We keep getting asked by electrical contractors for something to finish off perforated cable tray: a reducer and end closure in one stock item. Sometimes they need to close the open end of a tray, sometimes to fill the step where a wide run drops to a narrower one, on the left or the right. They don't know which until they're up the ladder. I'm thinking 20,000 a year, with whatever is needed to fix it in the pack. Making cost should be around €1.20 a set, and under 250 g, because these go out by the carton.

The tray is IEC 61537 type, 60 mm high outside, 200 mm clear between the walls, sheet from 0.75 to 1.5 mm. Its rims roll inwards, up to 7 mm in and 5 mm down. The walls have lengthwise slots 7 mm wide and the floor has 7 mm wide holes too, but every tray maker has a different pattern. At a step, the gap from the wide tray's inner wall face to the narrow tray's outer wall face is 200 mm less one wall thickness. A cover must still seat on top. Keep within 60 mm along the tray either way so we don't foul couplers. Cables may lean on it with 100 N. It's indoors, -20 to 120 °C. The joint has to stay within the standard's 50 milliohms, though the run has its own earth clamp.

One fitter puts it on with ordinary hand tools, tightening from outside the tray, and shouldn't have to push harder than about 40 N to set it up. Nothing sharp where cables lie, and it must come off again. We've got presses, laser, brakes, a welding bay and a small machine shop, plus the usual subcontractors for moulding, casting, coating, plating and fasteners, standard or special.

# The design

**What the tray and the fitter demand**

The fitting must serve three arrangements: an end closure, a step on the left and a step on the right. Tray sheet varies by a factor of two and hole patterns vary freely. I take three load cases:
- 100 N of cable pushing on the closing wall, at mid-width or hard against one side.
- The fitter setting the shape, at 40 N or less.
- Tightening by one person with tools on the outside only.

**One plate for three arrangements**

1. *A flat plate with two tabs that the fitter folds.* Both tabs folded the same way make a U, which closes an end. Folded opposite ways they make a Z, which fills a step of either hand. Ready-folded parts would need three stock items. A plain wall with two loose angle brackets would also work, but it adds two pieces, more bolts and two more contacts in the bond.

2. *Steel, not plastic.* A moulding could have living hinges, but it can't carry the bond. Zinc-coated DX51D strip folds well, suits the temperature and needs no coating after cutting.

3. *Sheet 1 mm thick.* The plate has about 22,100 mm² of sheet, so 22.1 cm³ × 7.85 = 173 g. At 1.5 mm it would be 260 g before fasteners, over the limit. At 0.75 mm the bending stress found in decision 6 would rise from 130 to 231 MPa, too near yield.

**A fold line that yields by hand**

4. *Four slits on each line.* Each slit is 2.5 × 8.5 mm, at 12 mm pitch. They remove 34 of the tab's 51 mm and leave five bridges, 17 mm in all. With yield taken as 280 MPa, the plastic moment is 17 × 1² / 4 × 280 = 1,190 N mm, or 26 N at 45 mm from the line. An unslit line would need three times that, 79 N. A scored groove would also weaken the line, but it would cut the zinc along its full length.

5. *Fold lines 196.5 mm apart.* A 2.5 mm bridge bent through 90° has a mid-sheet radius of about 1.6 mm, so its outer radius is 2.1 mm. The folded width is 2 × (97 + 2.1) = 198.2 mm. The tightest place is a step in 1.5 mm tray, where the gap is 198.5 mm; lines 1 mm farther apart would be 0.7 mm too wide for it.

6. *Stiff edges stop short of the folds.* The top lip and bottom flange keep the wall straight while a tab is folded. The lip's root ends 6 mm from the slits and the flange's 10.5 mm, so a tab can turn either way. The plain wall between is the weak strip. With the bridges counted as hinges and the cables leaning where the flange ends, one side takes 94 N. The stress is 94 × 11.75 / (51 × 1² / 6) = 130 MPa.

**Getting past rims, floor and cover**

7. *Flange under the floor.* It is 40 mm deep, and its top is 3 mm below the tabs' lower edges, so a floor of up to 1.5 mm slides between them. The lip's top is then 59 mm above the floor's underside, 1 mm below the tray's rims. A flange laid on the floor would raise the lip.

8. *A rounded 120° lip.* It projects 12.5 mm with a 3 mm inside radius, and its free leg slopes 30° downwards. Its root is 182 mm long, 9 mm from each wall, and its ends slope at 45° away from the rims. The tabs stop 54 mm above the floor's underside, 1 mm below the deepest rim.

9. *Slots that cross the tray's slots.* Each tab has three columns of upright slots, 7 mm wide, which give adjustment both ways. The two columns farther from the fold are single slots, 25 + 14 = 39 mm high, and cross lengthwise wall slots centred 14.7 to 42.3 mm above the floor's underside. Nearer a slot's round end, the bolt's square neck would not enter. Pairs of 14 mm slots would miss those between about 17 and 40 mm. The column nearest the fold is such a pair, because a tall slot there would yield almost as soon as the bridges. At the next column, 26.25 mm from the fold, folding asks 26 × 18.75 = 488 N mm, and the 12 mm of sheet left bears 12 × 1² / 4 × 280 = 840 N mm. A fourth column at the same 12.8 mm pitch would take the reach from 52.6 to 65.4 mm, past the limit. The flange has five slots, 7 × 32 mm, at 45° so that they can cross floor holes running either way.

**Clamping two thin sheets from one side**

10. *A special M6 × 12 bolt with a short square neck.* The 7 mm slots suit M6. A socket-head screw would need a tool on both sides. A stock coach bolt has a neck about 4 mm long, which would stop the nut before it clamped a 1.75 mm grip. This neck is 6.7 mm square and 0.7 mm long, so it ends inside even a 0.75 mm sheet. The smooth 15.5 mm dome faces the cables.

11. *A bought toothed flange nut, EN 1661 M6.* Its teeth bite into the coating and resist loosening. At 4.5 N m the preload is about 4.5 / (0.2 × 0.006) = 3.75 kN. Two bolts at friction 0.15 hold 1,125 N per tab.

12. *A 2.5 mm key socket in the bolt's tip.* It holds the bolt if a rusty nut drags it round. It starts 9 mm below the head. On the thickest joint the nut ends at 2.5 + 6 = 8.5 mm, so the socket doesn't weaken the clamped length.

**Making 20,000 sets**

- **Plate:** a two-station die pierces the openings, then blanks the outline from coated coil. At this volume the die is cheaper than laser cutting 21 openings and an outline each time. It needs one thickness, slit corners radiused 0.5 mm so that the punches don't chip, and bridges wider than the sheet is thick.
- **Folds:** the brake forms the lip, then the flange. That saves a large forming die. Inside radii are at least 1.5 mm, to spare the coat.
- **Burrs:** the slots are pierced so that their burr faces away from the cables. Before the brake, a further press stroke flattens the burr of the outline and of the openings, at some tooling cost.
- **Bolt:** 80,000 a year, cold headed from C10C wire, thread rolled, then zinc plated and passivated.
- **Nut:** 80,000 a year, bought plated.

**From packing bench to tray**

1. Check the plate. Start one nut on each bolt, teeth towards the head, and pack four pairs with the flat-tabbed plate.
2. On site, cut the tray where its wall slots will cross the tabs' slots, and deburr it. Fold the tabs to a U or a Z.
3. Slide the flange under the floor.
4. Take off the nuts and put two bolts through each tab joint, or one in a mid-height wall slot, from the cable side. Bolts may be moved to the floor if needed.
5. Hold each head down with a thumb and start its nut.
6. Lift the flange against the floor, tighten and check continuity.

**Check against the brief**

- **End closure, 200 mm clear:** to be tested. The calculation gives 198.2 mm, which leaves 1.8 mm of play for the bolts to draw up, but that depends on where along their length the bridges bend.
- **Step, 0.75 to 1.5 mm trays:** to be tested. At 0.75 mm the play is 199.25 - 198.2 = 1.05 mm. At 1.5 mm it is only 198.5 - 198.2 = 0.3 mm, so the spacing must be proved on folded samples before the die is ordered.
- **Cover and rims:** met, with 1 mm clear in height at each, provided the flange is under the floor.
- **Any hole pattern:** met for wall slots centred 14.7 to 42.3 mm above the floor's underside, as the tall slots run from 9 to 48 mm and the bolt's square neck keeps its centre 5.7 mm from their round ends. Missed for any nearer the floor or the rim, and the narrow tray at a step has no flange to bolt to instead. That stays open: the buyer must say which slot heights his customers' trays have, and whether the fitter may drill the narrow tray's wall. The sheet between two wall slots can still hide both tall slots, so the tray must be cut where a wall slot crosses one of them. A wall slot centred between about 17 and 40 mm takes one bolt per tab, good for 562 N. Trial folds must show, before the die is ordered, that the tab still bends at its slits.
- **Reach within 60 mm:** met, about 53 mm.
- **Mass under 250 g:** met, about 208 g with fasteners.
- **100 N from cables:** to be tested. The hand sum gives 130 MPa against about 280 MPa yield, but it spreads the load over the wall's height; a cable leaning near the top loads the plain strip unevenly.
- **40 N to set up:** 26 N calculated; to be tested, as strip yield varies.
- **50 milliohms:** to be tested. The bridges leave 17 mm² of steel, but the contacts decide the result. The fitting doesn't replace the earth clamp.
- **-20 to 120 °C:** met; the set is all zinc-coated steel.
- **Hand tools, outside tightening, removable:** met, with a 10 mm spanner and, for a stiff nut, a key.
- **Nothing sharp by the cables:** to be tested on the flattened edge. Blanking leaves its burr under the lip and on the cable side of the tabs' rims, so the die is reground when burrs reach 0.1 mm. Even that can cut a sheath or a finger, so the further press stroke flattens it. The stroke also flattens the openings' burr, which faces the fitter's hand.
- **€1.20:** not costed. The die, coated coil, single plate and stock nut serve it; the special bolt and the flattening stroke work against it. Quotes for coil, die, bolt and nut, plus press, brake and packing time, must be added up before the die is ordered.

Each tab is meant to be folded once; repeated reversal cracks the bridges. Cut edges are bare and rely on the neighbouring zinc.

design.py (build123d, millimetres) builds the pieces and their assembly, and ends with product, the parts list, where each made piece names the folder of its shop programs. Its other words: bodies: what moves as one, the first standing still; joints: a tree, each at 0 in the pose drawn; order: each copy with the way it comes from, and how far; show: about six seconds of the product at work; stands: false if it is held, hung or bolted down; mounted: what a wall, door or bench holds; comes_out: pulls right out; beside: lies by the product; part_of: the larger machine; limbs: a latch, tab or flap that bends as part of its piece; carries: the load of its use; yearly: how many are made in a year; spec: the ratings, loads, sizes and flows of such a product; tools: tool points with their payload.

FILE: design.py
"""Cable tray reducer and end closure, 60 x 200, as delivered: tabs flat, four bolts with their nuts beside it."""
from math import cos, radians, sin, tan

from build123d import *


# Plate
T = 1
WIDTH = 200                     # clear between the walls of the tray that is closed, or the step between two trays
HEIGHT = 60                     # side of an IEC 61537 cable tray; the flange goes under its floor, so the lip stays T below a cover
TRAY_T = 0.75                   # sheet of the thinnest tray
TAB_L = 50
LENGTH = WIDTH + 2 * TAB_L
CORNER_R = 0.5                  # sharp punch corners would chip
K = 0.43                        # neutral layer of the folds
TAB_LOW, TAB_HIGH, TAB_CLIP = 4, 55, 3
TAB_Z = (TAB_LOW + TAB_HIGH) / 2
SLOT_W = 7                      # ISO 273 coarse clearance for M6
TAB_SLOT_L, TAB_SLOT_INSET = 14, 38.3
TAB_SLOT_Y = LENGTH / 2 - TAB_SLOT_INSET  # the column nearest the fold: two slots, with sheet between them
TAB_COLUMN, TAB_ROW = 12.8, 25  # pitch of the columns and of the rows
PAIR_GRID = (2 * TAB_SLOT_Y, TAB_ROW, 2, 2)
TALL_SLOT_L = TAB_ROW + TAB_SLOT_L  # the two columns beyond it: one slot each, for wall slots at any height between
TALL_SLOT_Y = TAB_SLOT_Y + 1.5 * TAB_COLUMN
SLIT_W, SLIT_L, SLIT_PITCH, SLITS = 2.5, 8.5, 12, 4
FOLD_Y = (WIDTH - SLIT_W - 1) / 2  # folded, it is 1.8 under WIDTH: play for the U, the narrow tray's wall of up to 1.5 for the Z
SLIT_GRID = (2 * FOLD_Y, SLIT_PITCH, 2, SLITS)
LIP_DEPTH, LIP_ROOT, LIP_TAPER, LIP_R, LIP_ANGLE = 12.5, 182, 45, 3, 120
FLANGE_DEPTH, FLANGE_ROOT, FLANGE_TAPER, FLANGE_R, FLANGE_ANGLE = 40, 173, 15, 1.5, 90
FLOOR_SLOT_L, FLOOR_SLOT_X, FLOOR_SLOT_ANGLE, FLOOR_PITCH, FLOOR_SLOTS = 32, 25, 45, 25.5, 5

# Tray bolt M6 x 12 (ISO 261), class 4.8, with the head of DIN 603
THREAD, PITCH, BOLT_L = 6, 1, 12
HEAD_D, HEAD_H, HEAD_RIM, RIM_R = 15.5, 3.3, 0.7, 0.3
NECK_AF, NECK_L = 6.7, 0.7      # square neck: it ends within the first sheet, so slots may cross at any angle
NECK_R = 0.2                    # on its corners and under the head
THREAD_START = NECK_L + PITCH   # the run-out of the rolled thread ends within the least grip
POINT = 0.8                     # chamfer at the tip
KEY_AF, KEY_DEPTH = 2.56, 3     # socket in the tip (ISO 4762: 2.52 to 2.58, plated), where an ISO 2936 key holds the bolt against a stiff nut

# Toothed flange nut M6 (EN 1661)
NUT_AF, NUT_H, NUT_FLANGE_D, NUT_RIM, NUT_CONE, NUT_CHAMFER = 10, 6, 13.5, 1.1, 20, 30
NUT_SINK_D = 6.75               # countersink that clears the thread's run-out
TEETH, TOOTH_H, TOOTH_W, TOOTH_FROM, TOOTH_TO = 24, 0.3, 1, 4.2, 6.4
NUT_LEAD = TOOTH_H + (NUT_SINK_D - THREAD) / 2  # from the teeth's tips to the first full thread

# The row of bolts
BOLTS, ROW_X, ROW_Y, ROW_PITCH = 4, 82.5, -68, 26.3
NUT_GAP = 5.5                   # from head to nut, as delivered
LEAST_GRIP = T + TRAY_T


def fold_lengths(height, depth, radius, angle):
    """Along the sheet: the straight rise from the tab's edge, the bend, and the straight leg beyond it."""
    outer, a = radius + T, radians(angle)
    return height - outer, a * (radius + K * T), (depth - outer * (1 - cos(a))) / sin(a)


LIP_RUN = fold_lengths(HEIGHT - TAB_HIGH, LIP_DEPTH, LIP_R, LIP_ANGLE)
FLANGE_RUN = fold_lengths(TAB_LOW, FLANGE_DEPTH, FLANGE_R, FLANGE_ANGLE)


def folded_edge(root, taper, radius, angle, rise, bend, leg):
    """A trapezoid of sheet that rises from z = 0 and is folded toward +x; its cut ends stay square to the sheet."""
    def span(run):
        return root - 2 * run * tan(radians(taper))

    def section(share):
        return Plane(Pos(T + radius, 0, rise) * Rot(0, share * angle, 0) * Pos(-radius - T / 2, 0, 0))

    with BuildPart() as edge:
        # the bend, and its slanted ends
        with BuildSketch(section(0)):
            Rectangle(T, root)
        revolve(axis=Axis((T + radius, 0, rise), (0, 1, 0)), revolution_arc=angle)
        for share in (i / 8 for i in range(9)):
            with BuildSketch(section(share)):
                Rectangle(2 * T, span(rise + share * bend))
        loft(mode=Mode.INTERSECT)
        # the straight parts before and after it
        for plane, run, length in ((section(0), rise, -rise), (section(1), rise + bend, leg)):
            for step in (0, length):
                with BuildSketch(plane.offset(step)):
                    Rectangle(T, span(run + step))
            loft(ruled=True)
        free_edge = faces().sort_by(Axis(section(1).origin, section(1).z_dir))[-1]
        fillet(free_edge.edges().sort_by(SortBy.LENGTH)[:2], CORNER_R)
    return edge.part


def make_plate():
    lip = folded_edge(LIP_ROOT, LIP_TAPER, LIP_R, LIP_ANGLE, *LIP_RUN)
    flange = folded_edge(FLANGE_ROOT, FLANGE_TAPER, FLANGE_R, FLANGE_ANGLE, *FLANGE_RUN)
    with BuildPart() as plate:
        # web and tabs, with the slots for the tray's walls and the slits of the two fold lines
        with BuildSketch(Plane.YZ.shift_origin((0, 0, TAB_Z))):
            Rectangle(LENGTH, TAB_HIGH - TAB_LOW)
            chamfer(vertices(), TAB_CLIP)
            with GridLocations(*PAIR_GRID):
                SlotOverall(TAB_SLOT_L, SLOT_W, rotation=90, mode=Mode.SUBTRACT)
            with Locations((-TALL_SLOT_Y, 0), (TALL_SLOT_Y, 0)), GridLocations(TAB_COLUMN, 0, 2, 1):
                SlotOverall(TALL_SLOT_L, SLOT_W, rotation=90, mode=Mode.SUBTRACT)
            with GridLocations(*SLIT_GRID):
                RectangleRounded(SLIT_W, SLIT_L, CORNER_R, mode=Mode.SUBTRACT)
        extrude(amount=T)
        with Locations((0, 0, TAB_HIGH)):
            add(lip)
        with Locations((0, 0, TAB_LOW)):
            add(flange, rotation=(180, 0, 0))
        # slanted slots for the tray's floor
        with BuildSketch():
            with Locations((FLOOR_SLOT_X, 0)), GridLocations(0, FLOOR_PITCH, 1, FLOOR_SLOTS):
                SlotOverall(FLOOR_SLOT_L, SLOT_W, rotation=FLOOR_SLOT_ANGLE)
        extrude(amount=T, mode=Mode.SUBTRACT)
    return plate.part


def make_tray_bolt():
    """The head bears on z = 0, and the shank points to -z."""
    with BuildPart() as bolt:
        with BuildSketch(Plane.XZ):
            with BuildLine():
                Polyline((0, HEAD_H), (0, 0), (HEAD_D / 2, 0), (HEAD_D / 2, HEAD_RIM))
                TangentArc((0, HEAD_H), (HEAD_D / 2, HEAD_RIM), tangent=(1, 0))
            make_face()
            fillet(vertices().group_by(Axis.X)[-1], RIM_R)
        revolve(axis=Axis.Z)
        with BuildSketch():
            RectangleRounded(NECK_AF, NECK_AF, NECK_R)
        extrude(amount=-NECK_L)
        fillet(edges(Select.LAST).group_by(Axis.Z)[-1], NECK_R)
        Cylinder(THREAD / 2, BOLT_L, align=(Align.CENTER, Align.CENTER, Align.MAX))
        chamfer(edges().sort_by(Axis.Z)[0], POINT)
        with BuildSketch(Plane.XY.offset(-BOLT_L)):
            RegularPolygon(KEY_AF / 2, 6, major_radius=False)
        extrude(amount=KEY_DEPTH, mode=Mode.SUBTRACT)
    return bolt.part


def make_flange_nut():
    """The teeth stand on z = 0."""
    flange_r = NUT_FLANGE_D / 2
    with BuildPart() as nut:
        # hexagon, its top corners chamfered
        with BuildSketch(Plane.XY.offset(NUT_RIM)):
            RegularPolygon(NUT_AF / 2, 6, major_radius=False)
        extrude(amount=NUT_H - NUT_RIM)
        with BuildSketch(Plane.XZ):
            Polygon((NUT_AF / 2, NUT_H), (flange_r, NUT_H - (flange_r - NUT_AF / 2) * tan(radians(NUT_CHAMFER))), (flange_r, NUT_H), align=None)
        revolve(axis=Axis.Z, mode=Mode.SUBTRACT)
        # flange
        with BuildSketch(Plane.XZ):
            Polygon((0, TOOTH_H), (flange_r, TOOTH_H), (flange_r, NUT_RIM), (0, NUT_RIM + flange_r * tan(radians(NUT_CONE))), align=None)
        revolve(axis=Axis.Z)
        # ratchet teeth, which slide when tightened and bite when loosened
        for tooth in range(TEETH):
            with BuildSketch(Plane.YZ.rotated((0, 0, 360 * tooth / TEETH)).offset(TOOTH_FROM)):
                Polygon((-TOOTH_W / 2, TOOTH_H), (TOOTH_W / 2, 0), (TOOTH_W / 2, TOOTH_H), align=None)
        extrude(amount=TOOTH_TO - TOOTH_FROM)
        with Locations(-Plane.XY.offset(TOOTH_H)):
            CounterSinkHole(THREAD / 2, NUT_SINK_D / 2, counter_sink_angle=90)
    return nut.part


ROW = {n + 1: (ROW_X, ROW_Y + n * ROW_PITCH, HEAD_D / 2) for n in range(BOLTS)}

if __name__ == "__main__":
    plate, tray_bolt, flange_nut = make_plate(), make_tray_bolt(), make_flange_nut()
    assembly = Compound(children=[
        Location((0, 0, 0)) * plate,  # Plate-1
        *[Location(at, (0, 90, 0)) * tray_bolt for at in ROW.values()],  # Tray bolt
        *[Location((x - NUT_GAP, y, z), (0, -90, 0)) * flange_nut for x, y, z in ROW.values()],  # Flange nut
    ])

# Degrees that a nut turns until it is off the tip, tight on the thinnest tray, and at the thread's end
OFF, TIGHT, THREAD_END = (360 * (NUT_GAP - gap) / PITCH for gap in (BOLT_L, LEAST_GRIP, THREAD_START - NUT_LEAD))

product = {
    "name": "Cable tray reducer and end closure 60 x 200",
    "yearly": 20000,
    # in use the four bolts hold the plate to the tray, which is not drawn
    "part_of": "cable tray run", "stands": False, "mounted": ["Plate-1"],
    "pieces": {
        "Plate": {"folder": "plate", "material": "galvanised steel DX51D", "finish": "zinc steel"},
        "Tray bolt": {"folder": "tray_bolt", "material": "cold-heading steel C10C", "finish": "zinc steel",
                      "threads": [{"male": True, "d": THREAD, "pitch": PITCH, "from": [0, 0, -THREAD_START], "to": [0, 0, -BOLT_L]}]},
        "Flange nut": {"bought": "toothed hexagon flange nut EN 1661 M6, zinc plated 12 um and passivated",
                       "material": "steel", "finish": "zinc steel", "grams": 3,
                       "threads": [{"male": False, "d": THREAD, "pitch": PITCH, "from": [0, 0, NUT_LEAD], "to": [0, 0, NUT_H]}]},
    },
    "bodies": {"plate": ["Plate-1"], **{f"nut {n}": [f"Flange nut-{n}"] for n in ROW}},
    "beside": [f"{piece}-{n}" for piece in ("Tray bolt", "Flange nut") for n in ROW],
    "joints": [{"name": f"nut {n}", "type": "screw", "on": "plate", "moves": f"nut {n}", "at": list(at), "axis": [1, 0, 0],
                "pitch": PITCH, "range": [OFF, THREAD_END], "comes_out": True} for n, at in ROW.items()],
    # a tab is no spring: folded once by hand, its bridges yield and keep the angle that the tray's wall sets
    "limbs": [{"name": "near tab", "of": "Plate-1", "box": [[-T, -LENGTH, 0], [2 * T, -FOLD_Y, HEIGHT]],
               "at": [T / 2, -FOLD_Y, TAB_Z], "axis": [0, 0, 1], "range": [-90, 90]},
              {"name": "far tab", "of": "Plate-1", "box": [[-T, FOLD_Y, 0], [2 * T, LENGTH, HEIGHT]],
               "at": [T / 2, FOLD_Y, TAB_Z], "axis": [0, 0, -1], "range": [-90, 90]}],
    "carries": [{"on": ["Plate-1"], "newtons": 100, "way": [-1, 0, 0]}],
    "order": [{"put": ["Plate-1"]},
              {"put": [f"Tray bolt-{n}" for n in ROW], "from": [0, 0, 1], "travel": 30},
              {"put": [f"Flange nut-{n}" for n in ROW], "from": [-1, 0, 0], "travel": 10}],  # screwed on
    "show": [{"move": {"near tab": 90, "far tab": 90}, "seconds": 2},           # a U closes the tray's end
             {"move": {f"nut {n}": TIGHT for n in ROW}, "seconds": 2},
             {"move": {"near tab": -90}, "seconds": 2}],                        # a Z joins two widths
    "spec": {"size": [None, LENGTH, HEIGHT], "grams": 208, "celsius": [-20, 120],
             # a U lies inside both walls; a Z lies inside the wide tray's wall and outside the narrow tray's
             "mates": [["Plate-1", f"cable tray side 60, inner face, {WIDTH} clear", [0, -TAB_SLOT_Y, TAB_Z], [-1, 0, 0]],
                       ["Plate-1", f"cable tray side 60, inner face, {WIDTH} clear", [0, TAB_SLOT_Y, TAB_Z], [-1, 0, 0]],
                       ["Plate-1", "cable tray side 60, outer face of the narrow tray", [T, -TAB_SLOT_Y, TAB_Z], [1, 0, 0]],
                       ["Plate-1", "cable tray floor, underside", [FLOOR_SLOT_X, 0, T], [0, 0, 1]],
                       ["Tray bolt-1", "M6"]],
             "swap": {"pull": [-1, 0, 0], "grip": "Plate-1", "release": "four nuts", "live": False, "tools": True}},
}
